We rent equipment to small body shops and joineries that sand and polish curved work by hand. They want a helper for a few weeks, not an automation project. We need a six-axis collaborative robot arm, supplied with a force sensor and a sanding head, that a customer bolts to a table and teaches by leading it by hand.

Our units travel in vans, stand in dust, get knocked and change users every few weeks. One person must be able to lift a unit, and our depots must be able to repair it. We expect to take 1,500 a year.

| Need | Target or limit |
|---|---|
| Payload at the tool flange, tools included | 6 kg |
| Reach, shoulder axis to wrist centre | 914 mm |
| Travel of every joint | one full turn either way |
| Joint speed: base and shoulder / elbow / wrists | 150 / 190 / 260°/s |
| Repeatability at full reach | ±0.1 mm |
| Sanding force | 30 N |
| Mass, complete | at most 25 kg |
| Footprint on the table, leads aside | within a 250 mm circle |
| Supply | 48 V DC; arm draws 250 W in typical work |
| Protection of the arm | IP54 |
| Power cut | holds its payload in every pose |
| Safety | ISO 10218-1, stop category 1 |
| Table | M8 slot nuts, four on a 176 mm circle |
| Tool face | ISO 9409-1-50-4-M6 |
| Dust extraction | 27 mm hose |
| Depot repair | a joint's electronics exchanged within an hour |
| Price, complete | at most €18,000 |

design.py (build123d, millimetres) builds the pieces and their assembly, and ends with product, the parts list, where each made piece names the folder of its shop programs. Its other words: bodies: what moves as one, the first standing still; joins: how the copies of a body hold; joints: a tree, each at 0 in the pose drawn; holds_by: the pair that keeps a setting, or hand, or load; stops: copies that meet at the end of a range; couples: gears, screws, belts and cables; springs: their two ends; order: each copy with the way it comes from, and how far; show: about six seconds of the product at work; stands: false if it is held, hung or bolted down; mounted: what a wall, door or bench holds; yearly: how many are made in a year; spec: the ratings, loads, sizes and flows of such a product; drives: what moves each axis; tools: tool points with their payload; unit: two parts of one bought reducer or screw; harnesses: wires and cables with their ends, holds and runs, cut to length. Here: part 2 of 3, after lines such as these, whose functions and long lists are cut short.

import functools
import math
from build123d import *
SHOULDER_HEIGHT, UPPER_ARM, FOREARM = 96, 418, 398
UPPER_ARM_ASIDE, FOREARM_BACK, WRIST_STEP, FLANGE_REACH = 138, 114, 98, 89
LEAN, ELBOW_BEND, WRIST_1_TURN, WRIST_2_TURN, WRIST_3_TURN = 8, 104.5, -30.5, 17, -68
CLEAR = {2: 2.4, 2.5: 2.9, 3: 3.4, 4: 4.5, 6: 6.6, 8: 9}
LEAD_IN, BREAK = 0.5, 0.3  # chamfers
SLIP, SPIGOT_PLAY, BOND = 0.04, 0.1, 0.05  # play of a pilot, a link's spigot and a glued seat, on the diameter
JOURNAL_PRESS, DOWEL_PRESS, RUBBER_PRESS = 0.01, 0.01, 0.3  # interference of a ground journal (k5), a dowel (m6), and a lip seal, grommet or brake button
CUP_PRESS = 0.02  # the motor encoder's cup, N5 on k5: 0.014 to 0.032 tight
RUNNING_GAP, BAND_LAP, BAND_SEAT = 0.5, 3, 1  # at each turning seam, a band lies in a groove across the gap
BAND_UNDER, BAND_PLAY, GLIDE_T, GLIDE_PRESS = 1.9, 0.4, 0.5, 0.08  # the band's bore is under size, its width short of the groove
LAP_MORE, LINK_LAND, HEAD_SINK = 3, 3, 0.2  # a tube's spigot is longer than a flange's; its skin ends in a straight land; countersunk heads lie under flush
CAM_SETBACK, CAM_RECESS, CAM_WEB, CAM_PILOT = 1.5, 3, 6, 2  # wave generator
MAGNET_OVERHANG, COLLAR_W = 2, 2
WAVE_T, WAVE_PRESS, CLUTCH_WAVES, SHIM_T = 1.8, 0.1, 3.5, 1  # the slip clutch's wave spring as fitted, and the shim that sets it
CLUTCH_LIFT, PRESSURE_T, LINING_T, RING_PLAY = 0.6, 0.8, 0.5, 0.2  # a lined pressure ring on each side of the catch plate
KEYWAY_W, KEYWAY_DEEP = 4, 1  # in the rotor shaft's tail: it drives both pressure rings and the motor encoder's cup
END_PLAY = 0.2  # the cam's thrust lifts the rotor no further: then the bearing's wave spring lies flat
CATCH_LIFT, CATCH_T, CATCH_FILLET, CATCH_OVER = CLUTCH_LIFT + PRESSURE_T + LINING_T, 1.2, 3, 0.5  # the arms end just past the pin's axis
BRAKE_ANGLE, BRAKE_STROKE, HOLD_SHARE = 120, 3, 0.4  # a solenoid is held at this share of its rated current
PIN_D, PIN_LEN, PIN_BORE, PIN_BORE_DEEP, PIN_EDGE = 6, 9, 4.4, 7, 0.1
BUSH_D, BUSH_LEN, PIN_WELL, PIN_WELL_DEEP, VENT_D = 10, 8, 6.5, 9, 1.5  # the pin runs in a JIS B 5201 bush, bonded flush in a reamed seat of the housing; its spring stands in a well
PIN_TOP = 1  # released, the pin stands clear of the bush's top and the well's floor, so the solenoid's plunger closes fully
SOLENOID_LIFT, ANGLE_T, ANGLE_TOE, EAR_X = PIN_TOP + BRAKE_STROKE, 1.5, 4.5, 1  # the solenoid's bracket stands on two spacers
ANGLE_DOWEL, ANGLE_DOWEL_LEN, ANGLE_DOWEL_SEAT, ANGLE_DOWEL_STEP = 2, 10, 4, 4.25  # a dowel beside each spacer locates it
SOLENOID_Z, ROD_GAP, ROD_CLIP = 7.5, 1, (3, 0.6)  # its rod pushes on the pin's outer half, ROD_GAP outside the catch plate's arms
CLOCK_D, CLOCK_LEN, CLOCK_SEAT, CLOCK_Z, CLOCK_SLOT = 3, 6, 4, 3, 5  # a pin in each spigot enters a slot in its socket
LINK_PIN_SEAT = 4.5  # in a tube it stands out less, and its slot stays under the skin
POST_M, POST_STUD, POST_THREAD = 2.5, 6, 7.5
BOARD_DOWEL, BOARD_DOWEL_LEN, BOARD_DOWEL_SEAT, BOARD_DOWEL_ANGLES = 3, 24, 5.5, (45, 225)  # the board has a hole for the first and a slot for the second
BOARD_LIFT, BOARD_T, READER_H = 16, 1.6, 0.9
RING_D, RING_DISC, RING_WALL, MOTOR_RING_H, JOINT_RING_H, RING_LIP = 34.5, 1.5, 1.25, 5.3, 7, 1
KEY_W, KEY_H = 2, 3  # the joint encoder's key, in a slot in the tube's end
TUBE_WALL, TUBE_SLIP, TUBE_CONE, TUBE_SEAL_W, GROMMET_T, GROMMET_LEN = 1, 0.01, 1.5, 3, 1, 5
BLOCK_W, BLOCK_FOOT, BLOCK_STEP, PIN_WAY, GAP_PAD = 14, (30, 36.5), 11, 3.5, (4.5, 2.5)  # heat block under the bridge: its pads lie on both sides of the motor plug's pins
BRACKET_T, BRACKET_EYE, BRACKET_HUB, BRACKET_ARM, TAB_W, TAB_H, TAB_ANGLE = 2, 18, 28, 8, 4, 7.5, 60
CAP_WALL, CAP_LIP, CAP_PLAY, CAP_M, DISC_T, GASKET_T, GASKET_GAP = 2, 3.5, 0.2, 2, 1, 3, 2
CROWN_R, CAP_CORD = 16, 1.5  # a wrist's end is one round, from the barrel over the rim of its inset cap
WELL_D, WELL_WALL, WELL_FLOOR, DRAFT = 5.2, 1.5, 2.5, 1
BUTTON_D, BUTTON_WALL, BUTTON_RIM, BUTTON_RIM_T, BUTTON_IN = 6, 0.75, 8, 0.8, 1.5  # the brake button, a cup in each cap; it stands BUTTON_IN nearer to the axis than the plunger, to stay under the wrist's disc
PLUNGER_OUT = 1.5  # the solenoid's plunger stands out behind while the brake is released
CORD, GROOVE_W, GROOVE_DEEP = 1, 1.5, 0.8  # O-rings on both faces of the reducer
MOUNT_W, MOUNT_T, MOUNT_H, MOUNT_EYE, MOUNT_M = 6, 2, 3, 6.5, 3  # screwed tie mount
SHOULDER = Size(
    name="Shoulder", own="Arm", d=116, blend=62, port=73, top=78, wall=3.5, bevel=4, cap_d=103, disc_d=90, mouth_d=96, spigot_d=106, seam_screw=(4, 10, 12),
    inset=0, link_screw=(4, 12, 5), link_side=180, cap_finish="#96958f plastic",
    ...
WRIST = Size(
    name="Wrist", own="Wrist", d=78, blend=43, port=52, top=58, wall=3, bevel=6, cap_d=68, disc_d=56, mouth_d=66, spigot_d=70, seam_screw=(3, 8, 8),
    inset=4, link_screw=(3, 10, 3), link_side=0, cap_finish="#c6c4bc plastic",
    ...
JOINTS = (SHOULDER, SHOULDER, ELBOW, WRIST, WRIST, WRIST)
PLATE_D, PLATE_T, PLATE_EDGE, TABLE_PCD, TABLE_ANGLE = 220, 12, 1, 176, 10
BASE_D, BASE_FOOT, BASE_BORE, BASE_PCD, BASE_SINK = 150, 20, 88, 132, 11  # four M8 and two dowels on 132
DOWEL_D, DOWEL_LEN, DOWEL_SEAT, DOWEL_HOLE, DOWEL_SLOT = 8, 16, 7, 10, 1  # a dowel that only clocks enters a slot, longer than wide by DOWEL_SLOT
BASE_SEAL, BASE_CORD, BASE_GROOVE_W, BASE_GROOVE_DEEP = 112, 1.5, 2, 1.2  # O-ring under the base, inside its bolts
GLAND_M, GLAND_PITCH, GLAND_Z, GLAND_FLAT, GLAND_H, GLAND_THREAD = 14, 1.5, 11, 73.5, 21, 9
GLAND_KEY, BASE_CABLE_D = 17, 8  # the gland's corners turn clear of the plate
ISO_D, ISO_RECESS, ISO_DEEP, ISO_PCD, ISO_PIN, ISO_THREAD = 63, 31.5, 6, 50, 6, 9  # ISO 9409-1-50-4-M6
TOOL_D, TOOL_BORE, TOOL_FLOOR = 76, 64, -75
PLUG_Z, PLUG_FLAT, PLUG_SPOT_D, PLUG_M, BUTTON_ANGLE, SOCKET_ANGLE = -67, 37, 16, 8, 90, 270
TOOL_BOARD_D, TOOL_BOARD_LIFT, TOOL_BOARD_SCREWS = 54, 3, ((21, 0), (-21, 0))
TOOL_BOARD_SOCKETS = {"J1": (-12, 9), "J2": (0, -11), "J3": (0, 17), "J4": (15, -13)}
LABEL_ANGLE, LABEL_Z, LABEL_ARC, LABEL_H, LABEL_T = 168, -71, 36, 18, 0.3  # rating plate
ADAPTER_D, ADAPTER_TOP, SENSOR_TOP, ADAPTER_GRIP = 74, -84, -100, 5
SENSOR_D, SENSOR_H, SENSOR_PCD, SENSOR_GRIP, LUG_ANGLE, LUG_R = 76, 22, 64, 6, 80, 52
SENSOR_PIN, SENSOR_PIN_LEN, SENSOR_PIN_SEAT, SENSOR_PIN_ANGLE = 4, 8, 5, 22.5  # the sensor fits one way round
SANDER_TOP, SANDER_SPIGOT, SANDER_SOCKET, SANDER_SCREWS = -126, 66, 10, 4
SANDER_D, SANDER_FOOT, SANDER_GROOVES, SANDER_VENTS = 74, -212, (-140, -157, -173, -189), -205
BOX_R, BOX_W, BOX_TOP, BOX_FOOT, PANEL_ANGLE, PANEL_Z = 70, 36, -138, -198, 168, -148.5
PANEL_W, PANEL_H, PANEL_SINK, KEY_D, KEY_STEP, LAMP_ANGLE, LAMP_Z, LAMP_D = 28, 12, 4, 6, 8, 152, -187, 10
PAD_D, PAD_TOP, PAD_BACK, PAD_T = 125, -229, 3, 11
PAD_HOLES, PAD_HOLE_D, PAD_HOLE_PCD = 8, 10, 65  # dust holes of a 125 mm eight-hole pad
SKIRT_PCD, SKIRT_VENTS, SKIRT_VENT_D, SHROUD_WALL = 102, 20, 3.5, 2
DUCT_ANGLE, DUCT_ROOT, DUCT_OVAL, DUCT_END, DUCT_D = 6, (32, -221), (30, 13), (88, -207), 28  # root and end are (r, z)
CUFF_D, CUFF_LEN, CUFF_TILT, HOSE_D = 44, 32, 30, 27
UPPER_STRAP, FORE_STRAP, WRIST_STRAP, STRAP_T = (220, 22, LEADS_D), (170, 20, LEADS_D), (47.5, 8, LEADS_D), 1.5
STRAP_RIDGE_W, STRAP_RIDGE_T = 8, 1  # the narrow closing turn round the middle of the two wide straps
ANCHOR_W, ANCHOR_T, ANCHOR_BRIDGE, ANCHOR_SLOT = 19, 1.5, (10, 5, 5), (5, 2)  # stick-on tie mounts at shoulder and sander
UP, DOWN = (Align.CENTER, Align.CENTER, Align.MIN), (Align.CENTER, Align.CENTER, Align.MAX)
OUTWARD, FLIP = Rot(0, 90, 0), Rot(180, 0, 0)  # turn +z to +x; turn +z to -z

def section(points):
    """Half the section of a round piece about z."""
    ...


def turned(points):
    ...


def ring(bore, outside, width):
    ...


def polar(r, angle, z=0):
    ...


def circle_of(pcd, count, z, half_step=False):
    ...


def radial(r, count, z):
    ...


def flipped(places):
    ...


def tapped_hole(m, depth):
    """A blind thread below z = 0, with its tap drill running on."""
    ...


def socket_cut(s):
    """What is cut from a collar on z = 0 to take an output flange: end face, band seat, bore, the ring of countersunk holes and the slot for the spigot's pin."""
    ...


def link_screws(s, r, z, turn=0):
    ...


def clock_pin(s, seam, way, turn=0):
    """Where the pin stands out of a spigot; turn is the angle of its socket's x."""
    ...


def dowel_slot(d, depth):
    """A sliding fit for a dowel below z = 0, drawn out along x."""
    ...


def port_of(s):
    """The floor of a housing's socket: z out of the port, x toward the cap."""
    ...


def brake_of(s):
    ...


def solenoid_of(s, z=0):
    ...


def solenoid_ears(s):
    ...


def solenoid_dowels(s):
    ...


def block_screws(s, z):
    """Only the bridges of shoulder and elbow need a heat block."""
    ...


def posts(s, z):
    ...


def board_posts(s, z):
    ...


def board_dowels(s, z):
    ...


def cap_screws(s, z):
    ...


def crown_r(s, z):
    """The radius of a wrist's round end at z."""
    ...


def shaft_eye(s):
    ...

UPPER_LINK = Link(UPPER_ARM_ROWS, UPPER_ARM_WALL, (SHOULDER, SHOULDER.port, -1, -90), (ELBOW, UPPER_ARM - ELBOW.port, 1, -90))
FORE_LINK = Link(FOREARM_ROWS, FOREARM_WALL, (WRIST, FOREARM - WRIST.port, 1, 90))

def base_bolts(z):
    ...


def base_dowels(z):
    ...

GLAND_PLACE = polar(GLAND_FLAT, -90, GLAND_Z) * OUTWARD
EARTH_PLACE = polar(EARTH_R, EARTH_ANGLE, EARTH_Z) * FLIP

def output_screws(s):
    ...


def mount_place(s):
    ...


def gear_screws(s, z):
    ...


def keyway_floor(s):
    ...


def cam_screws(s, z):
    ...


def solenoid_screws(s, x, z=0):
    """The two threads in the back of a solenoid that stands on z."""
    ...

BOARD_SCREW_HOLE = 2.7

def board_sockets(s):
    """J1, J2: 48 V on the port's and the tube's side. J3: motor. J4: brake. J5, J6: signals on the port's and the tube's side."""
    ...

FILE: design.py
# ================================================================ caps and bands
def cap_head(s):
    """Half the section of a cap above its seal, before it is hollowed: a bevelled or round rim about the disc's recess."""
    r, recess = s.cap_d / 2, s.disc_d / 2 + 0.2
    with BuildSketch(Plane.XZ) as half:
        with BuildLine():
            if s.inset:
                rim = RadiusArc((r, s.blend + math.sqrt(CROWN_R**2 - (r - s.r + CROWN_R) ** 2)), (crown_r(s, s.top), s.top), -CROWN_R)
            else:
                rim = Line((r, s.z_cap + 1), (recess + 0.7, s.top))
            Polyline(rim @ 1, (recess + 0.1, s.top), (recess, s.top - DISC_T), (0, s.top - DISC_T), (0, s.z_cap), (r, s.z_cap), rim @ 0)
        make_face()
    return half.sketch


def cap_well(s, wall, floor):
    """The outside of a screw well that stands on the bracket, or with no wall its inside."""
    z0, z1 = s.z_bracket + BRACKET_T + floor, s.top - DISC_T
    r = WELL_D / 2 + wall
    return turned([(0, z0), (r, z0), (r + (z1 - z0) * math.tan(math.radians(DRAFT)), z1), (0, z1)])


def button_place(s, z):
    return polar(s.pin_r + s.rod_aside - BUTTON_IN, BRAKE_ANGLE, z)


def make_brake_button(s):
    """Hangs by its rim in the cap, just clear of the plunger when the brake holds. A blunt 4 mm pin stretches it down by 3.5 mm and frees the brake."""
    r, floor = BUTTON_D / 2, s.z_rear + SOLENOID_Z + s.solenoid[0] + PLUNGER_OUT + BRAKE_STROKE + RUNNING_GAP - (s.top - DISC_T)
    return turned([(0, floor), (r, floor), (r, -BUTTON_RIM_T), (BUTTON_RIM / 2, -BUTTON_RIM_T), (BUTTON_RIM / 2, 0), (r - BUTTON_WALL, 0), (r - BUTTON_WALL, floor + 1), (0, floor + 1)])


def make_cap(s):
    lip, z_lip, z_under = gasket_bore(s) / 2, s.z_cap - CAP_LIP, s.top - DISC_T - CAP_WALL
    ceiling = max(s.disc_d / 2 - 0.4, lip - 4.3)
    with BuildPart() as cap:
        revolve(cap_head(s), Axis.Z)
        revolve(section([(0, z_lip), (lip - 0.1, z_lip, LEAD_IN), (lip, s.z_cap), (0, s.z_cap)]), Axis.Z)
        revolve(section([(0, z_lip), (lip - 1.7, z_lip), (lip - 1.9, s.z_cap + 0.5), (ceiling, z_under), (0, z_under)]), Axis.Z, mode=Mode.SUBTRACT)
        with Locations(cap_screws(s, 0)):  # three screws under the disc
            add(cap_well(s, WELL_WALL, 0))
            add(cap_well(s, 0, WELL_FLOOR), mode=Mode.SUBTRACT)
            Cylinder(CLEAR[CAP_M] / 2, s.top, align=UP, mode=Mode.SUBTRACT)
        with Locations(button_place(s, s.top - DISC_T)):  # seat of the brake button
            CounterBoreHole((BUTTON_D + CAP_PLAY) / 2, (BUTTON_RIM - RUBBER_PRESS) / 2, BUTTON_RIM_T)
    return cap.part


def make_cap_disc(s):
    """Self-adhesive: it seals the screw wells, and is peeled off and renewed to open the cap."""
    with BuildPart() as disc:
        Cylinder(s.disc_d / 2, DISC_T, align=UP)
        with Locations(button_place(s, 0)):  # the way to the brake button, whose rim it covers
            Hole(BUTTON_D / 2)
    return disc.part


def gasket_bore(s):
    return s.mouth_d - CAP_PLAY


def make_cap_gasket(s):
    """Closed-cell EPDM, squeezed by a third."""
    return ring(gasket_bore(s), s.cap_d, GASKET_T)


def cap_ring_bore(s):
    """Of the O-ring between an inset cap's lip and its recess, which squeeze it by a fifth."""
    return s.mouth_d - 0.5


def band_bore(s):
    return 2 * s.band_r - BAND_UNDER


def make_seam_band(s):
    # Drawn as moulded, smaller than its seat; stretched on, it stands up to 1 mm proud
    return ring(band_bore(s), s.d, s.socket + BAND_LAP - BAND_PLAY)


# ================================================================ tool flange and adapters
def iso_screws(z):
    return flipped(circle_of(ISO_PCD, 4, z, True))


def iso_pin(z):
    return polar(ISO_PCD / 2, 90, z)


PLUG_PLACES = [polar(PLUG_FLAT, angle, PLUG_Z) * OUTWARD for angle in (BUTTON_ANGLE, SOCKET_ANGLE)]
M6_SINK_D, ISO_PIN_LEN, ISO_PIN_HOLE, SENSOR_THREAD, SANDER_THREAD = 11, 10, 6, 7.5, 7.5


def tool_flange_outline():
    s, face = WRIST, -FLANGE_REACH
    floor = -s.front - s.socket
    return [(0, face + ISO_DEEP), (ISO_RECESS / 2, face + ISO_DEEP), (ISO_RECESS / 2, face, LEAD_IN), ((ISO_D - SLIP) / 2, face, LEAD_IN), ((ISO_D - SLIP) / 2, face + ISO_DEEP), (TOOL_D / 2, face + ISO_DEEP, 1.5),
            (TOOL_D / 2, floor - 5), (s.r, floor - 1), (s.r, floor), (s.band_r, floor), (s.band_r, -s.front), (s.spigot_d / 2, -s.front, LEAD_IN), (s.spigot_d / 2, floor), (TOOL_BORE / 2, floor),
            (TOOL_BORE / 2, TOOL_FLOOR), (0, TOOL_FLOOR)]


def make_tool_flange():
    with BuildPart() as flange:
        revolve(section(tool_flange_outline()), Axis.Z)
        with Locations((0, 0, -WRIST.front - WRIST.socket)):
            add(socket_cut(WRIST), mode=Mode.SUBTRACT)
        with Locations(iso_screws(-FLANGE_REACH)):
            add(tapped_hole(6, ISO_THREAD), mode=Mode.SUBTRACT)
        with Locations(iso_pin(-FLANGE_REACH)):
            Cylinder(ISO_PIN / 2, ISO_PIN_HOLE, align=UP, mode=Mode.SUBTRACT)
        with Locations([(x, y, TOOL_FLOOR) for x, y in TOOL_BOARD_SCREWS]):
            add(tapped_hole(POST_M, POST_THREAD), mode=Mode.SUBTRACT)
        with Locations(PLUG_PLACES):  # flats and M8 x 1 for the hand-guiding button and the tool socket
            Cylinder(PLUG_SPOT_D / 2, 3, align=UP, mode=Mode.SUBTRACT)
            Cylinder(PLUG_M / 2, 8, align=DOWN, mode=Mode.SUBTRACT)
    return flange.part


def make_tool_board():
    with BuildPart() as board:
        Cylinder(TOOL_BOARD_D / 2, BOARD_T, align=UP)
        with Locations(*TOOL_BOARD_SCREWS):
            Hole(BOARD_SCREW_HOLE / 2)
        with Locations(Pos(*TOOL_BOARD_SOCKETS["J1"]) * Pos(1.7, 0)):  # peg of the Micro-Fit socket
            Hole(1.5)
    return board.part


def sensor_adapter_outline():
    r = ADAPTER_D / 2
    return [(ISO_RECESS / 2, SENSOR_TOP, LEAD_IN), (r, SENSOR_TOP, LEAD_IN), (r, ADAPTER_TOP, 1), (ISO_D / 2, ADAPTER_TOP, LEAD_IN), (ISO_D / 2, -FLANGE_REACH), (ISO_RECESS / 2, -FLANGE_REACH)]


def sensor_screws(z):
    return flipped(circle_of(SENSOR_PCD, 4, z))


SENSOR_PIN_PLACE = polar(SENSOR_PCD / 2, SENSOR_PIN_ANGLE, SENSOR_TOP)


def make_sensor_adapter():
    with BuildPart() as adapter:
        revolve(section(sensor_adapter_outline()), Axis.Z)
        with Locations(iso_screws(SENSOR_TOP)):
            CounterBoreHole(CLEAR[6] / 2, M6_SINK_D / 2, -FLANGE_REACH - ADAPTER_GRIP - SENSOR_TOP)
        with Locations(iso_pin(-FLANGE_REACH)):
            add(dowel_slot(ISO_PIN, ISO_PIN_HOLE), mode=Mode.SUBTRACT)
        with Locations(SENSOR_PIN_PLACE):
            Cylinder(SENSOR_PIN / 2, SENSOR_PIN_SEAT, align=UP, mode=Mode.SUBTRACT)
        with Locations(sensor_screws(SENSOR_TOP)):
            add(tapped_hole(4, SENSOR_THREAD), mode=Mode.SUBTRACT)
    return adapter.part


def sander_adapter_outline():
    top, foot, pilot, spigot = SENSOR_TOP - SENSOR_H, SANDER_TOP - SANDER_SOCKET + RUNNING_GAP, (ISO_RECESS - SLIP) / 2, (SANDER_SPIGOT - SLIP) / 2
    return [(12, foot, BREAK), (spigot, foot, LEAD_IN), (spigot, SANDER_TOP), (SANDER_D / 2, SANDER_TOP, BREAK), (SANDER_D / 2, top, BREAK), (pilot, top), (pilot, top + 4, LEAD_IN), (12, top + 4)]


def sander_screws(r):
    return radial(r, SANDER_SCREWS, SANDER_TOP - SANDER_SOCKET / 2)


def make_sander_adapter():
    with BuildPart() as adapter:
        revolve(section(sander_adapter_outline()), Axis.Z)
        with Locations(iso_screws(SENSOR_TOP - SENSOR_H - ADAPTER_GRIP)):
            Hole(CLEAR[6] / 2)
            Cylinder(M6_SINK_D / 2, SANDER_SOCKET, align=UP, mode=Mode.SUBTRACT)
        with Locations(sander_screws(SANDER_SPIGOT / 2)):
            add(tapped_hole(4, SANDER_THREAD), mode=Mode.SUBTRACT)
    return adapter.part


# ================================================================ bought: reducer, motor, brake, encoders
def make_flexspline(s):
    """Hat-shaped flexspline on the outer ring of the crossed roller bearing."""
    bore, cup, z0 = s.out_d / 2 + 0.2, s.spline_d / 2 - 0.1, s.z_gear - s.ring_len
    mid = z0 + s.ring_len / 2 - 1
    with BuildPart() as fixed:
        revolve(section([(bore, z0), (s.gear_d / 2 - 0.01, z0, BREAK), (s.gear_d / 2 - 0.01, s.z_gear, BREAK), (bore, s.z_gear), (bore, s.z_gear - 0.8), (cup - 0.5, s.z_gear - 0.8), (cup - 0.5, s.z_out + CAM_SETBACK),
                         (cup, s.z_out + CAM_SETBACK), (cup, s.z_gear - 1.3), (bore, s.z_gear - 1.3), (bore, mid + 2.9), (bore + 2.9, mid), (bore, mid - 2.9)]), Axis.Z)
        with Locations(gear_screws(s, z0)):
            Hole(CLEAR[s.gear_screw[0]] / 2)
    return fixed.part


def output_thread(s):
    return s.out_screw[1] - s.web + 1.5


def make_circular_spline(s):
    """Circular spline on the inner ring of the crossed roller bearing, with the rollers."""
    r, mid, end = s.out_d / 2 - 0.01, s.z_gear - s.ring_len / 2 - 1, s.z_gear - 2.3
    with BuildPart() as output:
        revolve(section([(s.spline_d / 2, s.z_out), (r, s.z_out, LEAD_IN), (r, mid - 3), (r + 3, mid), (r, mid + 3), (r, end), (s.spline_d / 2 + 1.5, end), (s.spline_d / 2 + 1.5, s.z_out + 12),
                         (s.spline_d / 2, s.z_out + 12)]), Axis.Z)
        with Locations(circle_of(s.out_pcd, s.out_screw[2], s.z_out, True)):
            Cylinder(s.out_screw[0] / 2, output_thread(s), align=UP, mode=Mode.SUBTRACT)
    return output.part


def make_wave_generator(s):
    r, z0, nose = s.spline_d / 2 - 0.7, s.z_out + CAM_SETBACK, s.nose_bearing[0] / 2 + 0.01
    with BuildPart() as cam:
        revolve(section([(s.shaft_bore / 2, z0 + CAM_RECESS), (nose, z0 + CAM_RECESS), (nose, z0), (r, z0, BREAK), (r, s.z_nose - 1, BREAK), (nose + 2, s.z_nose - 1), (nose + 2, s.z_nose + CAM_PILOT),
                         (nose, s.z_nose + CAM_PILOT, BREAK), (nose, s.z_nose), (s.shaft_bore / 2, s.z_nose)]), Axis.Z)
        with Locations(cam_screws(s, s.z_nose)):
            Hole(CLEAR[s.cam_screw[0]] / 2)
    return cam.part


def make_stator(s):
    """18 slots."""
    coil_in, coil_out, z0, z1 = s.gap_d / 2 + 1.3, s.stator_d / 2 - s.rim, s.z_stack, s.z_shoulder
    with BuildPart() as stator:
        revolve(section([(s.gap_d / 2, z0), (coil_in, z0), (coil_in, z0 - s.winding, 1), (coil_out, z0 - s.winding, 1), (coil_out, z0), (s.stator_d / 2, z0), (s.stator_d / 2, z1), (coil_out, z1),
                         (coil_out, z1 + s.winding), (coil_in, z1 + s.winding, 1), (coil_in, z1), (s.gap_d / 2, z1)]), Axis.Z)
        with Locations(circle_of(s.gap_d, 18, z0, True)):
            Box(2.4, 1.2, s.stack, align=UP, mode=Mode.SUBTRACT)
    return stator.part


def make_rotor(s):
    """20 magnets on a steel ring."""
    d, z0, length = s.gap_d - 1.2, s.z_stack - MAGNET_OVERHANG, s.stack + 2 * MAGNET_OVERHANG
    with BuildPart() as rotor:
        with Locations((0, 0, z0)):
            add(ring(s.rotor_bore, d, length))
        with Locations(circle_of(d, 20, z0)):
            Box(4, 0.5, length, align=UP, mode=Mode.SUBTRACT)
    return rotor.part


def raceway(r, w):
    return [(r, 0.25 * w), (r - 0.5, 0.4 * w), (r - 0.5, 0.6 * w), (r, 0.75 * w)]


def inner_ring_r(bore, outside):
    return bore / 2 + (outside - bore) / 5


def make_inner_ring(bore, outside, w):
    r = inner_ring_r(bore, outside)
    return turned([(bore / 2, 0, 0.15), (r, 0), *raceway(r, w), (r, w), (bore / 2, w, 0.15)])


def make_outer_ring(bore, outside, w):
    """With balls and shields, set back from its faces."""
    a, b = inner_ring_r(bore, outside) + 0.03, outside / 2 - (outside - bore) / 5
    return turned([(a, 0.3), (b, 0.3), (b, 0), (outside / 2, 0, BREAK), (outside / 2, w, BREAK), (b, w), (b, w - 0.3), (a, w - 0.3), *raceway(a, w)[::-1]])


def make_o_ring(bore, cord):
    with BuildPart() as seal:
        Torus((bore + cord) / 2, cord / 2)
    return seal.part


def make_glide_ring(s):
    """Endless, stretched onto its seat and shut in by the next link's face; the seam band runs on it."""
    return ring(2 * s.glide_r - GLIDE_PRESS, 2 * s.band_r, BAND_LAP - RUNNING_GAP)


def make_shim(s):
    return ring(s.tail_bearing[0] + 0.1, s.shim_d, SHIM_T)


def wave_washer(bore, outside, height, waves, sheet):
    """Its crests are drawn into the faces that they press."""
    middle, count = (height - sheet) / 2, 8 * waves
    wave = lambda d: [polar(d / 2, 360 * k / count, middle + (middle + WAVE_PRESS) * math.cos(k * math.pi / 4)).position for k in range(count)]
    rims = [Edge.make_spline(wave(d), periodic=True, parameters=list(range(count + 1))) for d in (bore, outside)]
    with BuildPart() as washer:
        extrude(Face.make_surface_from_curves(*rims), amount=sheet, dir=(0, 0, 1))
    return washer.part


def lining_bore(s):
    return s.tail_bearing[0] + 0.5


def make_brake_lining(s):
    return ring(lining_bore(s), s.clutch_d, LINING_T)


def make_brake_wave_washer(s):
    """Two turns, crest to crest, squeezed by 2.3 mm or more: 0.1 mm of wear or shim is 4 % of its force. Each clutch is run in, measured, and set by its shim (0.5 to 1.5).
    On dry linings (friction 0.35) the shoulder slips at 200, the elbow at 100, the wrist at 30 N m; at 0.3 and after 0.2 mm of wear, still at 158, 77 and 24."""
    sheet, steps = s.brake_wave[1], 4
    turns = ((-WAVE_PRESS, WAVE_T / 2 - sheet - SLIP / 2), (WAVE_T / 2 + SLIP / 2, WAVE_T - sheet + WAVE_PRESS))
    crests = [turn[(k + shift) % 2] for shift, turn in enumerate(turns) for k in range(round(2 * CLUTCH_WAVES))]
    heights = [a + (b - a) * (1 - math.cos(math.pi * k / steps)) / 2 for a, b in zip(crests, crests[1:]) for k in range(steps)] + crests[-1:]
    wave = lambda d: [polar(d / 2, 180 * k / steps / CLUTCH_WAVES, z).position for k, z in enumerate(heights)]
    rims = [Edge.make_spline(wave(d), parameters=list(range(len(heights)))) for d in (lining_bore(s), s.clutch_d)]
    with BuildPart() as spring:
        extrude(Face.make_surface_from_curves(*rims), amount=sheet, dir=(0, 0, 1))
    return spring.part


def make_bearing_wave_washer(s):
    return wave_washer(shaft_eye(s), s.tail_bearing[1] - 0.4, s.z_lip - s.z_preload, *s.bearing_wave[:2])


def make_motor_encoder_ring(s):
    """A keyed cup, pressed on until it seats on its shim on the shaft's end. Its tracks lie on z = 0; a puller takes it by the rim."""
    bore, eye = (s.tail_bearing[0] + JOURNAL_PRESS - CUP_PRESS) / 2, s.tube_d / 2 + 1.5
    with BuildPart() as cup:
        revolve(section([(eye, 0), (RING_D / 2, 0), (RING_D / 2, RING_DISC), (bore + RING_WALL, RING_DISC), (bore + RING_WALL, MOTOR_RING_H), (bore, MOTOR_RING_H, BREAK), (bore, RING_DISC), (eye, RING_DISC)]), Axis.Z)
        with Locations((keyway_floor(s) + RING_PLAY, 0, RING_DISC)):
            Box(KEYWAY_DEEP, KEYWAY_W - SLIP / 2, MOTOR_RING_H - RING_DISC, align=(Align.MIN, Align.CENTER, Align.MIN))
    return cup.part


def make_joint_encoder_ring(s):
    """Pressed on until its lip seats on its shim on the tube's end. It is pulled off to free the board.
    Its key and the board's dowels bring the zero back within a tenth of a motor turn, and the motor's encoder gives the rest."""
    bore, eye, seat = (s.tube_d - TUBE_SLIP - JOURNAL_PRESS) / 2, s.tube_d / 2 - TUBE_WALL, JOINT_RING_H - RING_LIP
    with BuildPart() as hub:
        revolve(section([(bore, 0, BREAK), (RING_D / 2, 0), (RING_D / 2, RING_DISC), (bore + RING_WALL, RING_DISC), (bore + RING_WALL, JOINT_RING_H), (eye, JOINT_RING_H), (eye, seat), (bore, seat)]), Axis.Z)
        with Locations((eye, 0, seat)):
            Box(1.5 * TUBE_WALL, KEY_W - SLIP / 2, KEY_H - BREAK, align=(Align.MIN, Align.CENTER, Align.MAX))
    return hub.part


def make_brake_bush():
    return turned([(PIN_D / 2, 0), (BUSH_D / 2, 0, 2 * LEAD_IN), (BUSH_D / 2, BUSH_LEN), (PIN_D / 2, BUSH_LEN, BREAK)])


def make_gap_pad():
    with BuildPart() as pad:
        Box(GAP_PAD[0], BLOCK_W, GAP_PAD[1], align=DOWN)
    return pad.part


def make_spacer(length):
    return ring(2.7, 5, length)


def make_lip_seal(shaft, bore, w):
    """Open toward the grease, at z = 0."""
    lip, r, t = shaft / 2 - RUBBER_PRESS, (bore + RUBBER_PRESS) / 2, w / 4
    return turned([(lip, 0.6), (lip + 0.8 * t, 0.4), (lip + 1.5 * t, w - t), (r - t, w - t), (r - t, 0), (r, 0, BREAK), (r, w), (lip + 0.8 * t, w), (lip, 1.2)])


def make_circlip(s):
    inner, gap, lug = s.clip_groove / 2, s.clip_back + 1, 4
    with BuildPart() as clip:
        with BuildSketch():
            with Locations((0, 0.2 * s.clip_back)):
                Circle(inner + 0.8 * s.clip_back)
            Rectangle(gap + 2 * lug, inner + s.clip_lug, align=(Align.CENTER, Align.MAX))
            Circle(inner + s.clip_lug - 0.1, mode=Mode.INTERSECT)
            Circle(inner, mode=Mode.SUBTRACT)
            Rectangle(gap, 2 * inner, align=(Align.CENTER, Align.MAX), mode=Mode.SUBTRACT)
            with Locations([(side * (gap + lug) / 2, 2.8 - inner - s.clip_lug) for side in (1, -1)]):
                Circle(0.9, mode=Mode.SUBTRACT)
        extrude(amount=s.clip_t)
    return clip.part


def make_solenoid(s):
    """Open frame, coil and fixed core; it pushes the brake pin down while it has power."""
    (length, width, height), back = s.solenoid, (Align.MAX, Align.CENTER, Align.MIN)
    with BuildPart() as frame:
        with Locations((s.coil_axis, 0)):
            Box(height, width, length, align=back)
        with Locations((s.coil_axis - s.yoke, 0, s.yoke)):
            Box(height, width, length - 2 * s.yoke, align=back, mode=Mode.SUBTRACT)
        Cylinder(coil_r(s), length, align=UP)
        with Locations((0, 0, length)):
            CounterBoreHole(s.rod_d / 2 + 0.1, s.plunger_d / 2 + 0.1, 0.7 * length)
        with Locations(solenoid_screws(s, s.coil_axis)):
            Cylinder(s.solenoid_screw[0] / 2, s.yoke, align=DOWN, mode=Mode.SUBTRACT)
    return frame.part


def coil_r(s):
    return s.solenoid[2] - s.coil_axis - 0.4


def make_solenoid_plunger(s):
    """The clip on its rod keeps it in. Pressed on its rear end through the cap's brake button, it frees the brake without power."""
    length, rod, tip = s.solenoid[0], s.rod_d / 2, PIN_TOP - SOLENOID_Z
    with BuildPart() as plunger:
        revolve(section([(0, tip), (rod, tip), (rod, 0.3 * length), (s.plunger_d / 2, 0.3 * length), (s.plunger_d / 2, length + PLUNGER_OUT, BREAK), (0, length + PLUNGER_OUT)]), Axis.Z)
        with Locations((0, 0, -BRAKE_STROKE - END_PLAY)):
            Cylinder(ROD_CLIP[0] / 2, ROD_CLIP[1], align=DOWN)
    return plunger.part


def make_grommet(s):
    r, rim = s.tube_d / 2 - TUBE_WALL + RUBBER_PRESS / 2, s.tube_d / 2 - 0.1
    return turned([(r - 1, -GROMMET_LEN), (r, -GROMMET_LEN, BREAK), (r, 0), (rim, 0), (rim, GROMMET_T, BREAK), (r - 1, GROMMET_T, 0.6)])


def make_tie_mount():
    with BuildPart() as mount:
        with BuildSketch():
            SlotCenterPoint((0, MOUNT_EYE / 2), (0, MOUNT_EYE), MOUNT_W)
            with Locations((0, MOUNT_EYE)):
                Circle(CLEAR[MOUNT_M] / 2, mode=Mode.SUBTRACT)
        extrude(amount=MOUNT_T)
        Box(MOUNT_W, MOUNT_W, MOUNT_H, align=UP)
        with Locations((0, 0, 1)):  # the tie's way
            Box(MOUNT_W / 2, MOUNT_W + 1.2, 1.2, align=UP, mode=Mode.SUBTRACT)
    return mount.part


# ================================================================ bought: fasteners and fittings
def hexagon(flats, z, turn=30):
    with BuildSketch(Plane.XY.offset(z)) as key:
        RegularPolygon(flats / 2, 6, major_radius=False, rotation=turn)
    return key.sketch


def make_screw(standard, m, length):
    """ISO 4762 cap, ISO 10642 countersunk or ISO 7380 button head."""
    head_r = {2: 1.9, 2.5: 2.25, 3: 2.75, 4: 3.5, 6: 5, 8: 6.5}[m]
    head = {4762: [(m / 2, 0), (head_r, 0), (head_r, m, m / 10), (0, m)], 10642: [(m / 2, -0.62 * m), (1.12 * m, 0), (0, 0)],
            7380: [(m / 2, 0), (0.95 * m, 0), (0.95 * m, 0.1 * m), (0.75 * m, 0.35 * m), (0.45 * m, 0.55 * m), (0, 0.55 * m)]}[standard]
    key = {2: 1.5, 2.5: 2, 3: 2.5, 4: 3, 6: 5, 8: 6}[m] - (0 if standard == 4762 else 0.5)
    with BuildPart() as screw:
        revolve(section([(0, -length), (m / 2, -length, m / 10), *head]), Axis.Z)
        extrude(hexagon(key, head[-1][1]), amount=-0.4 * m, mode=Mode.SUBTRACT)
    return screw.part


def make_standoff(length):
    with BuildPart() as standoff:
        extrude(hexagon(5, 0), amount=length)
        Cylinder(POST_M / 2, POST_STUD, align=DOWN)
        with Locations((0, 0, length)):
            Cylinder(POST_M / 2, POST_STUD, align=DOWN, mode=Mode.SUBTRACT)
    return standoff.part


def make_dowel(d, length):
    r = (d + DOWEL_PRESS) / 2
    return turned([(0, 0), (r, 0, d / 10), (r, length, d / 10), (0, length)])


def make_gland():
    r = BASE_CABLE_D / 2
    with BuildPart() as gland:
        revolve(section([(0, -6), (GLAND_M / 2, -6), (GLAND_M / 2, 9), (GLAND_KEY / 2 - 0.2, 9), (GLAND_KEY / 2 - 0.2, GLAND_H, 2.5), (0, GLAND_H)]), Axis.Z)
        extrude(hexagon(GLAND_KEY, 0), amount=5)
        extrude(hexagon(GLAND_KEY, 9), amount=7)
        Hole(r)
    return gland.part


PLUG_DEEP = 9


def make_button():
    return turned([(0, -PLUG_DEEP), (PLUG_M / 2, -PLUG_DEEP), (PLUG_M / 2, 0), (7, 0), (7, 1.8, 0.8), (5, 1.8), (5, 2.3, BREAK), (0, 2.3)])


def make_tool_socket():
    with BuildPart() as socket:
        revolve(section([(0, -PLUG_DEEP), (PLUG_M / 2, -PLUG_DEEP), (PLUG_M / 2, 0), (4.8, 0), (4.8, 7, BREAK), (3.6, 7), (3.6, 3), (2.7, 3), (2.7, 6.5), (0, 6.5)]), Axis.Z)
        extrude(hexagon(11, 0), amount=2.5)
        with Locations(circle_of(3.4, 7, 6.5) + [Pos(0, 0, 6.5)]):
            Cylinder(0.35, 3, align=DOWN, mode=Mode.SUBTRACT)
    return socket.part


# ================================================================ bought: force sensor, sander, straps
SENSOR_SOCKET = polar(LUG_R - 7, LUG_ANGLE, SENSOR_TOP - SENSOR_H / 2) * Pos(0, -14, 0) * Rot(90, 0, 0)
SANDER_SOCKET_PLACE = Pos(BOX_R, -2, BOX_TOP - 24) * OUTWARD
CONTROL_SOCKET = Pos(BOX_R, 6, BOX_TOP - 6) * OUTWARD
PANEL_PLACE, LAMP_PLACE = (polar(SANDER_D / 2 - PANEL_SINK, angle, z) * OUTWARD for angle, z in ((PANEL_ANGLE, PANEL_Z), (LAMP_ANGLE, LAMP_Z)))


def make_force_sensor():
    r, foot = SENSOR_D / 2, SENSOR_TOP - SENSOR_H
    with BuildPart() as sensor:
        revolve(section([(0, foot + 5), (ISO_RECESS / 2, foot + 5), (ISO_RECESS / 2, foot, LEAD_IN), (r, foot, 1), (r, SENSOR_TOP, 1), (ISO_RECESS / 2 - 0.02, SENSOR_TOP),
                         (ISO_RECESS / 2 - 0.02, SENSOR_TOP + 3, LEAD_IN), (0, SENSOR_TOP + 3)]), Axis.Z)
        with BuildSketch(Plane.XY.offset(foot + 2)):  # lug with the M8 socket
            with Locations(polar(LUG_R - 11, LUG_ANGLE)):
                RectangleRounded(22, 28, 2)
        extrude(amount=SENSOR_H - 4)
        with Locations(SENSOR_SOCKET):
            Cylinder(4, 3, align=UP)
        with Locations(sensor_screws(foot)):
            CounterBoreHole(CLEAR[4] / 2, 4, SENSOR_H - SENSOR_GRIP)
        with Locations(iso_screws(foot)):
            Cylinder(3, ISO_THREAD, align=DOWN, mode=Mode.SUBTRACT)
        with Locations(SENSOR_PIN_PLACE):
            add(dowel_slot(SENSOR_PIN, SENSOR_PIN), mode=Mode.SUBTRACT)
    return sensor.part

def make_sander_motor():
    r, floor = SANDER_D / 2, SANDER_TOP - SANDER_SOCKET
    ribs = [point for z in SANDER_GROOVES for point in ((r, z + 2), (r - 1.5, z + 1), (r - 1.5, z - 1), (r, z - 2))]
    with BuildPart() as motor:
        revolve(section([(0, floor), (SANDER_SPIGOT / 2, floor), (SANDER_SPIGOT / 2, SANDER_TOP, LEAD_IN), (r, SANDER_TOP, BREAK), *ribs, (r, SANDER_FOOT), (6.03, SANDER_FOOT), (6.03, SANDER_FOOT + 30), (0, SANDER_FOOT + 30)]), Axis.Z)
        with BuildSketch(Plane.XY.offset(BOX_FOOT)):  # terminal box
            with Locations((BOX_R - 22, 0)):
                RectangleRounded(44, BOX_W, 4)
        extrude(amount=BOX_TOP - BOX_FOOT)
        with Locations(SANDER_SOCKET_PLACE):
            Cylinder(7, 4, align=UP)
        with Locations(CONTROL_SOCKET):  # M8
            Cylinder(4, 3, align=UP)
        with Locations(sander_screws(r)):
            Cylinder(CLEAR[4] / 2, 6, align=DOWN, mode=Mode.SUBTRACT)
        with BuildSketch(Plane(PANEL_PLACE)):
            RectangleRounded(PANEL_H, PANEL_W, 4)
        extrude(amount=PANEL_SINK + 1, mode=Mode.SUBTRACT)
        with Locations(LAMP_PLACE):
            Cylinder(LAMP_D / 2, PANEL_SINK + 1, align=UP, mode=Mode.SUBTRACT)
        with Locations(circle_of(SANDER_D, 14, SANDER_VENTS)):  # cooling air outlets
            Box(8, 8, 4, mode=Mode.SUBTRACT)
    return motor.part


def make_sander_keypad():
    with BuildPart() as keypad:
        with BuildSketch():
            RectangleRounded(PANEL_H, PANEL_W, 4)
        extrude(amount=PANEL_SINK + 0.3)
        with GridLocations(0, KEY_STEP, 1, 3):  # slower, on and off, faster
            Cylinder(KEY_D / 2, PANEL_SINK + 1, align=UP)
    return keypad.part


def make_sander_lamp():
    return turned([(0, 0), (LAMP_D / 2, 0), (LAMP_D / 2, PANEL_SINK + 0.8, 0.8), (0, PANEL_SINK + 0.8)])


def make_rating_plate():
    with BuildPart() as label:
        with BuildSketch(Plane.XZ):
            with Locations((TOOL_D / 2, 0)):
                Rectangle(LABEL_T, LABEL_H, align=(Align.MIN, Align.CENTER))
        revolve(axis=Axis.Z, revolution_arc=LABEL_ARC)
    return label.part


CUFF_PLACE = polar(DUCT_END[0], DUCT_ANGLE, DUCT_END[1]) * Rot(0, 90 - CUFF_TILT, 0)


def dust_duct(wall):
    """From an oval in the shroud to a circle at the cuff; with a wall, the way inside."""
    with BuildPart() as duct:
        with BuildSketch(Plane(polar(DUCT_ROOT[0], DUCT_ANGLE, DUCT_ROOT[1]) * OUTWARD * Rot(0, 0, 90))):
            Ellipse(DUCT_OVAL[0] / 2 - wall, DUCT_OVAL[1] / 2 - wall)
        with BuildSketch(Plane(CUFF_PLACE * Rot(0, 0, 90))):
            Circle(DUCT_D / 2 - wall)
        loft()
    return duct.part


def make_sander_shroud():
    """A shell, open toward the pad. Dust rises through the pad's holes into it, and leaves by the duct and the cuff, which takes a 27 mm extraction hose."""
    skirt, top, w, bore = PAD_TOP + 1, SANDER_FOOT, SHROUD_WALL, DUCT_D / 2 - SHROUD_WALL
    with BuildPart() as shroud:
        revolve(section([(10, top), (43, top, 1.5), (46, top - 7), (55, skirt + 4), (57, skirt), (10, skirt)]), Axis.Z)
        add(dust_duct(0))
        revolve(section([(0, top - w), (43.5 - w, top - w), (46.5 - w, top - 6.5 - w), (55.5 - w, skirt + 4.5 - w), (57 - w, skirt), (0, skirt)]), Axis.Z, mode=Mode.SUBTRACT)
        add(dust_duct(w), mode=Mode.SUBTRACT)
        with Locations([Rot(0, 0, DUCT_ANGLE) * place for place in circle_of(SKIRT_PCD, SKIRT_VENTS, skirt)[2:-1]]):  # air inlets round the skirt, clear of the duct
            Cylinder(SKIRT_VENT_D / 2, top - skirt, align=UP, mode=Mode.SUBTRACT)
        with BuildSketch(Plane(CUFF_PLACE * Plane.XZ.location)):
            with BuildLine():
                bulb = ThreePointArc((DUCT_D / 2 + 1, 0), (CUFF_D / 2, CUFF_LEN / 2), (HOSE_D / 2 + 3, CUFF_LEN))
                Polyline(bulb @ 1, (HOSE_D / 2 + 1, CUFF_LEN), (HOSE_D / 2, CUFF_LEN - 1), (HOSE_D / 2, 2 * w), (bore + LEAD_IN, 2 * w), (bore + LEAD_IN, 0), bulb @ 0)
            make_face()
        revolve(axis=Axis(CUFF_PLACE))
    return shroud.part


def make_pad_carrier():
    with BuildPart() as carrier:
        revolve(section([(0, PAD_TOP - PAD_BACK), (PAD_D / 2 - 3, PAD_TOP - PAD_BACK), (PAD_D / 2 - 4, PAD_TOP), (6, PAD_TOP), (6, SANDER_FOOT + 29.9), (0, SANDER_FOOT + 29.9)]), Axis.Z)
        with Locations(circle_of(PAD_HOLE_PCD, PAD_HOLES, PAD_TOP)):
            Hole(PAD_HOLE_D / 2)
    return carrier.part


def make_pad():
    top = PAD_TOP - PAD_BACK
    with BuildPart() as pad:
        revolve(section([(0, top - PAD_T), (PAD_D / 2, top - PAD_T), (PAD_D / 2, top - PAD_T + 3), (PAD_D / 2 - 2, top), (0, top)]), Axis.Z)
        with Locations(circle_of(PAD_HOLE_PCD, PAD_HOLES, top)):
            Hole(PAD_HOLE_D / 2)
    return pad.part


def strap_radii(link, strap):
    return [link.radius_at(strap[0] + k * strap[1] / 2) for k in (-1, 1)]


def strap_eye(link, strap):
    return max(strap_radii(link, strap)) + STRAP_T + strap[2] / 2


def strap_outline(big, small, reach):
    a = math.acos((big - small) / reach)
    with BuildSketch() as outline:
        with BuildLine():
            back = ThreePointArc((big * math.cos(a), big * math.sin(a)), (-big, 0), (big * math.cos(a), -big * math.sin(a)))
            nose = ThreePointArc((reach + small * math.cos(a), small * math.sin(a)), (reach + small, 0), (reach + small * math.cos(a), -small * math.sin(a)))
            Line(back @ 0, nose @ 0)
            Line(back @ 1, nose @ 1)
        make_face()
    return outline.sketch


def make_strap(link, strap):
    """Hook and loop tape round the link and, at +x, round the leads."""
    (r0, r1), (_, width, eye), reach = strap_radii(link, strap), strap, strap_eye(link, strap)
    with BuildPart() as tape:
        for w, t in ((width, STRAP_T), (STRAP_RIDGE_W, STRAP_T + STRAP_RIDGE_T)):
            extrude(strap_outline(max(r0, r1) + t, eye / 2 + t, reach), amount=w / 2, both=True)
        with Locations((reach, 0)):
            Cylinder(eye / 2, width, mode=Mode.SUBTRACT)
        revolve(section([(0, -width / 2), (r0, -width / 2), (r1, width / 2), (0, width / 2)]), Axis.Z, mode=Mode.SUBTRACT)
    return tape.part


WRIST_EYE = Pos(WRIST.r + STRAP_T + WRIST_STRAP[2] / 2 + 0.2, 0, -2) * Rot(90, 0, 0)


def make_lead_anchor():
    """The leads lie along x on its bridge."""
    with BuildPart() as anchor:
        with BuildSketch():
            RectangleRounded(ANCHOR_W, ANCHOR_W, 2)
        extrude(amount=ANCHOR_T)
        Box(*ANCHOR_BRIDGE, align=UP)
        with Locations((0, 0, ANCHOR_T)):
            Box(ANCHOR_SLOT[0], ANCHOR_W, ANCHOR_SLOT[1], align=UP, mode=Mode.SUBTRACT)
    return anchor.part


def make_wrist_strap():
    """Here the leads cross the link, and a turn of the tape goes round them."""
    _, width, eye = WRIST_STRAP
    with BuildPart() as tape:
        with Locations((0, 0, -width / 2)):
            add(ring(WRIST.d, WRIST.d + 2 * STRAP_T, width))
        with Locations(WRIST_EYE * Pos(0, 0, -width / 2)):
            add(ring(eye, eye + 2 * STRAP_T, width))
    return tape.part


# ================================================================ frames of the links and joints
BASE = Pos(0, 0, PLATE_T)
UPPER = Pos(0, -UPPER_ARM_ASIDE, PLATE_T + SHOULDER_HEIGHT) * Rot(0, LEAN, 0)
FORE = UPPER * Pos(0, FOREARM_BACK, UPPER_ARM) * Rot(0, ELBOW_BEND, 0)
HAND = FORE * Pos(0, -WRIST_STEP, FOREARM) * Rot(0, WRIST_1_TURN, 0)
HOUSINGS = (
    BASE * Pos(0, 0, SHOULDER_HEIGHT) * Rot(0, 0, -90),
    UPPER * Rot(90, 0, 0) * Rot(0, 0, 90),
    UPPER * Pos(0, 0, UPPER_ARM) * Rot(90, 0, 0) * Rot(0, 0, -90),
    FORE * Pos(0, 0, FOREARM) * Rot(-90, 0, 0) * Rot(0, 0, 90),
    HAND * FLIP * Rot(0, 0, -90),
    HAND * Pos(0, 0, WRIST_STEP) * Rot(0, 0, WRIST_2_TURN) * Rot(0, -90, 0) * Rot(0, 0, 180))
OUTPUTS = tuple(frame * Rot(0, 0, turn) for frame, turn in zip(HOUSINGS, (0, LEAN, 180 - ELBOW_BEND, WRIST_1_TURN, -90 - WRIST_2_TURN, WRIST_3_TURN)))
TOOL = OUTPUTS[5]
STRAP_NAMES = ("Upper arm strap", "Forearm strap", "Wrist strap")
STRAPS = (UPPER * Pos(0, 0, UPPER_STRAP[0]) * Rot(0, 0, 172), FORE * Pos(0, 0, FORE_STRAP[0]) * Rot(0, 0, 215), HAND * Pos(0, 0, WRIST_STRAP[0]) * Rot(0, 0, 185))
ANCHORS = (HOUSINGS[0] * Pos(20, -SHOULDER.r) * Rot(90, 0, 0) * Rot(0, 0, 90), TOOL * Pos(BOX_R - 16, 0, BOX_TOP) * Rot(0, 0, 90))

LINKS = ("base", "shoulder", "upper arm", "forearm", "wrist 1", "wrist 2", "tool")
AXES = ("J1 base", "J2 shoulder", "J3 elbow", "J4 wrist 1", "J5 wrist 2", "J6 wrist 3")
CASES = ("Base joint housing", "Shoulder housing", "Elbow housing", "Wrist 1 housing", "Wrist housing", "Wrist housing")
CASE_LINK, OUTPUT_LINK = (1, 2, 2, 3, 4, 5), (0, 1, 3, 4, 5, 6)  # J1 and J2 stand on their outputs

# ================================================================ where each copy sits, what holds it, and when it goes in
PLACES, BODIES, JOINS = {}, {link: [] for link in LINKS}, []


def fit(piece, body, *places):
    """Books copies of a piece on a body, and gives their names."""
    taken = PLACES.setdefault(piece, [])
    names = [f"{piece}-{len(taken) + k + 1}" for k in range(len(places))]
    taken += places
    BODIES.setdefault(body, []).extend(names)
    return names


def at(frame, x=0, y=0, z=0):
    return [round(v, 3) for v in (frame * Pos(x, y, z)).position]


def way(frame, x=0, y=0, z=0):
    return [round(v, 6) for v in (frame * Pos(x, y, z)).position - frame.position]


def put(names, frame, side, travel):
    return {"put": names, "from": way(frame, z=side), "travel": travel}


def screw_name(standard, m, length):
    return {4762: "Cap screw", 10642: "Countersunk screw", 7380: "Button screw"}[standard] + f" M{m}x{length}"


def screws(body, frame, places, m, length, standard=4762, travel=80):
    """The steps that drive a set of screws: one if they stand side by side, else one each."""
    places = [frame * place for place in places]
    steps = [put([name], place, 1, travel) for name, place in zip(fit(screw_name(standard, m, length), body, *places), places)]
    return [{**steps[0], "put": [step["put"][0] for step in steps]}] if math.dist(steps[0]["from"], steps[-1]["from"]) < 0.01 else steps


def seam(s, body, floor):
    """The steps that close a turning seam: a ring of screws, and the band stretched over them."""
    m, length, count = s.seam_screw
    return [*screws(body, floor, radial(s.seam_r, count, s.socket / 2), m, length, 10642, length + 2), {"put": fit(f"{s.name} seam band", body, floor), "in_place": "opened"}]


def clock_pins(spigot, body, frame, places, seat=CLOCK_SEAT):
    """The steps that press the pins into a piece's spigots."""
    places = [frame * place * Pos(0, 0, -seat) for place in places]
    names = fit("Clocking pin", body, *places)
    JOINS.extend([name, spigot[0], "press"] for name in names)
    return [put([name], place, 1, 10) for name, place in zip(names, places)]


def pinned_link(piece, body, frame, link):
    tube = fit(piece, body, frame)
    return {"group": piece, "steps": [{"put": tube}, *clock_pins(tube, body, frame, link.pins, LINK_PIN_SEAT)]}


class Module:
    """The copies of joint k, and the steps that build it on the bench."""

    def __init__(j, k):
        s, home, out = JOINTS[k], HOUSINGS[k], OUTPUTS[k]
        j.s, j.home, j.out, j.axis = s, home, out, AXES[k]
        case, output, rotor, brake = j.case, j.output, j.rotor_body, j.brake_body = LINKS[CASE_LINK[k]], LINKS[OUTPUT_LINK[k]], f"J{k + 1} rotor", f"J{k + 1} brake"
        level = lambda z: home * Pos(0, 0, z)
        j.pin_place = pin_place = home * brake_of(s)

        j.housing = fit(CASES[k], case, home)
        j.stator, j.flexspline, carrier = (fit(f"{s.name} {piece}", case, home) for piece in ("stator", "flexspline", "bearing carrier"))
        shaft, j.rotor, j.cam = (fit(f"{s.name} {piece}", rotor, home) for piece in ("rotor shaft", "rotor", "wave generator"))
        j.spline, flange, tube = (fit(f"{s.name} {piece}", output, out) for piece in ("circular spline", "output flange", "cable tube"))
        nose, tail, steady = (fit(f"Bearing {number} inner ring", inner, level(z)) + fit(f"Bearing {number} outer ring", outer, level(z)) for number, inner, outer, z in
                              zip(s.bearing_names, (rotor, rotor, output), (case, case, rotor), (s.z_bearing, s.z_wall, s.z_steady)))
        seal = fit(f"{s.kit} lip seal", case, level(s.z_seal))
        inner_seal = fit(f"{s.kit} tube seal", rotor, level(s.z_tube_seal))
        preload = fit(f"{s.kit} bearing wave washer", case, level(s.z_preload))
        sleeve = fit(f"{s.kit} clutch sleeve", rotor, level(s.z_preload))
        discs = fit(f"{s.kit} pressure ring", rotor, level(s.z_rear + CLUTCH_LIFT), level(s.z_wave - PRESSURE_T))
        linings = j.linings = fit(f"{s.kit} brake lining", rotor, level(s.z_catch - LINING_T), level(s.z_catch + CATCH_T))
        shim, clip = fit(f"{s.kit} shim", rotor, level(s.z_clip - SHIM_T)), fit(f"{s.kit} circlip", rotor, level(s.z_clip))
        j.clutch_body = f"J{k + 1} slip clutch"
        catch = j.catch = fit(f"{s.kit} catch plate", j.clutch_body, level(s.z_catch))
        wave = fit(f"{s.own} brake wave washer", rotor, level(s.z_wave))
        (solenoid, spring), floor = s.brake_names, pin_place * Pos(0, 0, -PIN_WELL_DEEP)
        bush, j.spring = fit("Brake bush", case, pin_place * Pos(0, 0, -BUSH_LEN)), fit(spring, case, floor)
        j.pin = fit("Brake pin", brake, pin_place)
        j.solenoid, j.plunger = (fit(piece, body, home * solenoid_of(s, SOLENOID_Z)) for piece, body in ((solenoid, case), (f"{solenoid} plunger", brake)))
        j.angle = fit(f"{s.kit} solenoid bracket", case, home * solenoid_of(s, SOLENOID_LIFT))
        spacers = fit("Solenoid spacer", case, *(home * place for place in solenoid_ears(s)))
        angle_pins = fit("Solenoid dowel", case, *(home * place * Pos(0, 0, -ANGLE_DOWEL_SEAT) for place in solenoid_dowels(s)))
        board_pins = fit("Board dowel", case, *(home * place for place in board_dowels(s, s.z_rear - BOARD_DOWEL_SEAT)))
        motor_shim = fit(f"{s.kit} motor ring shim", rotor, level(s.z_tail))
        joint_shim = fit(f"{s.kit} joint ring shim", output, out * Pos(0, 0, s.z_tube))
        motor_ring = fit(f"{s.kit} motor encoder ring", rotor, level(s.z_cup) * FLIP)
        joint_ring = fit(f"{s.kit} joint encoder ring", output, out * Pos(0, 0, s.z_ring))
        glide_ring = fit(f"{s.name} glide ring", case, level(RUNNING_GAP - s.front))
        o_ring = fit(f"{s.name} O-ring", output, level(s.z_out - GROOVE_DEEP / 2))
        carrier_ring = fit(f"{s.name} carrier O-ring", case, level(s.z_gear + GROOVE_DEEP / 2))
        grommets = fit(f"{s.kit} grommet", output, level(s.z_web) * FLIP, level(s.z_ring + JOINT_RING_H))
        j.mount = fit("Tie mount", output, out * mount_place(s))
        short_posts = fit(f"Standoff {BOARD_LIFT}", case, *(home * place for place in board_posts(s, s.z_rear)))
        long_posts = fit(f"Standoff {s.cap_post}", case, *(home * place for place in posts(s, s.z_rear)))
        j.board = fit(f"{s.own} drive board", case, level(s.z_board))
        j.bracket = fit(f"{s.kit} cable bracket", case, level(s.z_bracket))
        gasket = fit(f"{s.name} cap O-ring", case, level(s.z_face + GASKET_GAP / 2)) if s.inset else fit(f"{s.name} cap gasket", case, level(s.z_face - (GASKET_T - GASKET_GAP) / 2))
        j.cap = fit(f"{s.name} cap", case, home)
        disc = fit(f"{s.name} cap disc", case, level(s.top - DISC_T))
        button = fit(f"{s.name} brake button", case, home * button_place(s, s.top - DISC_T))

        for how, pairs in (
                ("glue", [(j.stator, j.housing), (j.rotor, shaft), (tube, flange), (disc, j.cap), (nose[1:], carrier), (bush, j.housing), (linings, discs), (linings[1:], discs[1:])]),
                ("press", [(nose, shaft), (tail, shaft), (steady[1:], shaft), (seal, carrier), (inner_seal, shaft), (motor_ring, shaft), (joint_ring, tube),
                           (glide_ring, j.housing), (button, j.cap), (grommets, tube), (grommets[1:], tube), *(([pin], j.housing) for pin in angle_pins + board_pins)])):
            JOINS.extend([a[0], b[0], how] for a, b in pairs)

        front, rear = (lambda names, travel=110: put(names, home, -1, travel)), (lambda names, travel=80: put(names, home, 1, travel))
        group = lambda name, *steps: {"group": f"J{k + 1} {name}", "steps": list(steps)}
        j.group = f"@J{k + 1} module"
        cooling = []
        if s is not WRIST:
            x, y = board_sockets(s)["J3"]
            pads = fit("Gap pad", case, *(home * Pos(x + side * (PIN_WAY + GAP_PAD[0]) / 2, y, s.z_board) for side in (1, -1)))
            block = fit("Heat block", case, level(s.z_rear))
            JOINS.extend([pad, block[0], "glue"] for pad in pads)
            cooling = [rear(block), *screws(case, home, block_screws(s, s.z_rear + BLOCK_STEP), POST_M, 16), rear(pads)]
        under_rim = [way(pin_place, z=3), way(pin_place, x=-2), way(pin_place, z=80)]  # the solenoid passes the mouth nearer to the axis
        j.build = [
            group("carrier", {"put": carrier}, rear(nose), rear(seal), front(carrier_ring)),
            group("drive", {"put": shaft}, front(j.rotor), rear(tail), rear(inner_seal), rear(steady), front([f"@J{k + 1} carrier"]), front(j.flexspline + j.spline + j.cam),
                  *screws(rotor, home, cam_screws(s, s.z_nose - CAM_WEB), *s.cam_screw[:2])),
            group("output", {"put": flange}, *clock_pins(flange, output, out, [clock_pin(s, -s.front, -1)]), rear(tube), rear(o_ring, 130), front(grommets[:1]), front(j.mount),
                  *screws(output, out, [mount_place(s) * Pos(0, MOUNT_EYE, MOUNT_T)], MOUNT_M, 5, 7380)),
            group("release", {"put": j.angle}, rear(j.solenoid + j.plunger), *screws(case, home * solenoid_of(s), solenoid_screws(s, s.coil_axis + ANGLE_T, SOLENOID_Z), *s.solenoid_screw)),
            group("inner disc", {"put": discs[:1]}, rear(linings[:1])),
            group("outer disc", {"put": discs[1:]}, front(linings[1:])),
            group("module", {"put": j.housing}, front(glide_ring, 20), rear(angle_pins + board_pins), rear(bush), front(j.stator), front(preload), front([f"@J{k + 1} drive"], 120),
                  *screws(case, home, gear_screws(s, s.z_gear - s.ring_len), *s.gear_screw[:2]),
                  front([f"@J{k + 1} output"], 130), *screws(output, out, output_screws(s), *s.out_screw[:2]),
                  rear(j.spring), rear(j.pin), rear(sleeve), rear([f"@J{k + 1} inner disc"]), rear(catch), rear([f"@J{k + 1} outer disc"]), rear(wave), rear(shim), rear(clip), rear(motor_shim), rear(motor_ring),
                  rear(spacers), {"put": [f"@J{k + 1} release"], "path": under_rim}, *screws(case, home, [place * Pos(0, 0, SOLENOID_LIFT + ANGLE_T) for place in solenoid_ears(s)], POST_M, 12),
                  *cooling, rear(short_posts), rear(long_posts), rear(j.board), *screws(case, home, board_posts(s, s.z_board + BOARD_T), POST_M, 6, 7380), rear(joint_shim), rear(joint_ring), rear(grommets[1:]),
                  rear(j.bracket), *screws(case, home, posts(s, s.z_bracket + BRACKET_T), POST_M, 6, 7380))]
        j.close = [rear(gasket, 20), rear(j.cap, 40), *screws(case, home, cap_screws(s, s.z_bracket + BRACKET_T + WELL_FLOOR), CAP_M, 5, travel=30), rear(button, 30), rear(disc, 20)]
        j.output_seam = seam(s, output, out * Pos(0, 0, -s.front - s.socket))

    def port_seam(j, tube):
        """Housing and tube are one link: the spigot is bonded in the port, and locked by screws."""
        s, (m, length, _) = j.s, j.s.link_screw
        JOINS.append([tube, j.housing[0], "glue"])
        return screws(j.case, j.home * port_of(s), link_screws(s, s.r - HEAD_SINK, s.socket / 2), m, length, 10642, length + 2)


MODULES = J1, J2, J3, J4, J5, J6 = [Module(k) for k in range(6)]
TOOL_BOARD = TOOL * Pos(0, 0, TOOL_FLOOR + TOOL_BOARD_LIFT)
ORDER = [
    *(step for j in MODULES for step in j.build),
    {"group": "tool flange", "steps": [
        {"put": fit("Tool flange", "tool", TOOL)},
        put(fit("Board spacer", "tool", *(TOOL * Pos(x, y, TOOL_FLOOR) for x, y in TOOL_BOARD_SCREWS)), TOOL, 1, 40),
        put(fit("Tool board", "tool", TOOL_BOARD), TOOL, 1, 40),
        *screws("tool", TOOL_BOARD, [Pos(x, y, BOARD_T) for x, y in TOOL_BOARD_SCREWS], POST_M, 10),
        *(put(fit(piece, "tool", TOOL * place), TOOL * place, 1, 20) for piece, place in zip(("Guiding button", "Tool socket"), PLUG_PLACES)),
        put(fit("Rating plate", "tool", TOOL * polar(0, LABEL_ANGLE - LABEL_ARC / 2, LABEL_Z)), TOOL * polar(0, LABEL_ANGLE) * OUTWARD, 1, 10)]},
    pinned_link("Upper arm", "upper arm", UPPER, UPPER_LINK), pinned_link("Forearm", "forearm", FORE, FORE_LINK),
    # J2 joins J1 on the bench, where a straight driver reaches the screws that later face the base.
    {"group": "shoulder", "steps": [{"put": [J1.group]}, put([J2.group], J2.home, 1, 40), *J2.output_seam]},
    {"put": fit("Base", "base", BASE)},
    put(fit("Cable gland", "base", BASE * GLAND_PLACE), GLAND_PLACE, 1, 20),
    put(fit("Earth washer", "base", BASE * EARTH_PLACE), BASE, -1, 20),
    *screws("base", BASE, [EARTH_PLACE * Pos(0, 0, 0.8)], 4, 8),
    put(fit("Base O-ring", "base", BASE * Pos(0, 0, BASE_GROOVE_DEEP / 2)), BASE, -1, 20),
    {"group": "plate", "steps": [{"put": fit("Mounting plate", "base", Pos(0, 0, 0))}, put(fit("Base dowel", "base", *base_dowels(PLATE_T - DOWEL_SEAT)), BASE, 1, 30)]},
    put(["@plate"], BASE, -1, 30),
    *screws("base", BASE, base_bolts(BASE_FOOT - BASE_SINK), 8, 20),
    put(["@shoulder"], J1.home, 1, 40), *J1.output_seam,
    put(["@Upper arm"], UPPER, 1, 40), *J2.port_seam("Upper arm-1"),
    put([J3.group], UPPER, 1, 40), *J3.port_seam("Upper arm-1"),
    put(["@Forearm"], J3.home, -1, 40), *J3.output_seam,
    put([J4.group], FORE, 1, 40), *J4.port_seam("Forearm-1"),
    put([J5.group], J4.home, -1, 40), *J4.output_seam,
    put([J6.group], J5.home, -1, 40), *J5.output_seam,
    put(["@tool flange"], TOOL, -1, 40), *J6.output_seam,
    *(step for j in MODULES for step in j.close),
    put(fit("Tool dowel", "tool", TOOL * iso_pin(ISO_PIN_HOLE - ISO_PIN_LEN - FLANGE_REACH)), TOOL, -1, 20),
    put(fit("Sensor adapter", "tool", TOOL), TOOL, -1, 20),
    *screws("tool", TOOL, iso_screws(-FLANGE_REACH - ADAPTER_GRIP), 6, 12),
    put(fit("Sensor dowel", "tool", TOOL * SENSOR_PIN_PLACE * Pos(0, 0, SENSOR_PIN_SEAT - SENSOR_PIN_LEN)), TOOL, -1, 20),
    put(fit("Force sensor", "tool", TOOL), TOOL, -1, 20),
    *screws("tool", TOOL, sensor_screws(SENSOR_TOP - SENSOR_GRIP), 4, 12),
    put(fit("Sander adapter", "tool", TOOL), TOOL, -1, 20),
    *screws("tool", TOOL, iso_screws(SENSOR_TOP - SENSOR_H - ADAPTER_GRIP), 6, 12),
    put(fit("Sander motor", "tool", TOOL) + fit("Sander keypad", "tool", TOOL * PANEL_PLACE) + fit("Sander lamp", "tool", TOOL * LAMP_PLACE) + fit("Sander shroud", "tool", TOOL)
        + fit("Pad carrier", "pad", TOOL) + fit("Sanding pad", "pad", TOOL), TOOL, -1, 30),
    *screws("tool", TOOL, sander_screws(SANDER_D / 2), 4, 10, 7380, 12),
    *(put(fit("Lead anchor", body, place), place, 1, 10) for body, place in zip(("shoulder", "tool"), ANCHORS)),
    *({"put": fit(piece, body, place), "in_place": "wound"} for piece, body, place in zip(STRAP_NAMES, ("upper arm", "forearm", "wrist 2"), STRAPS))]
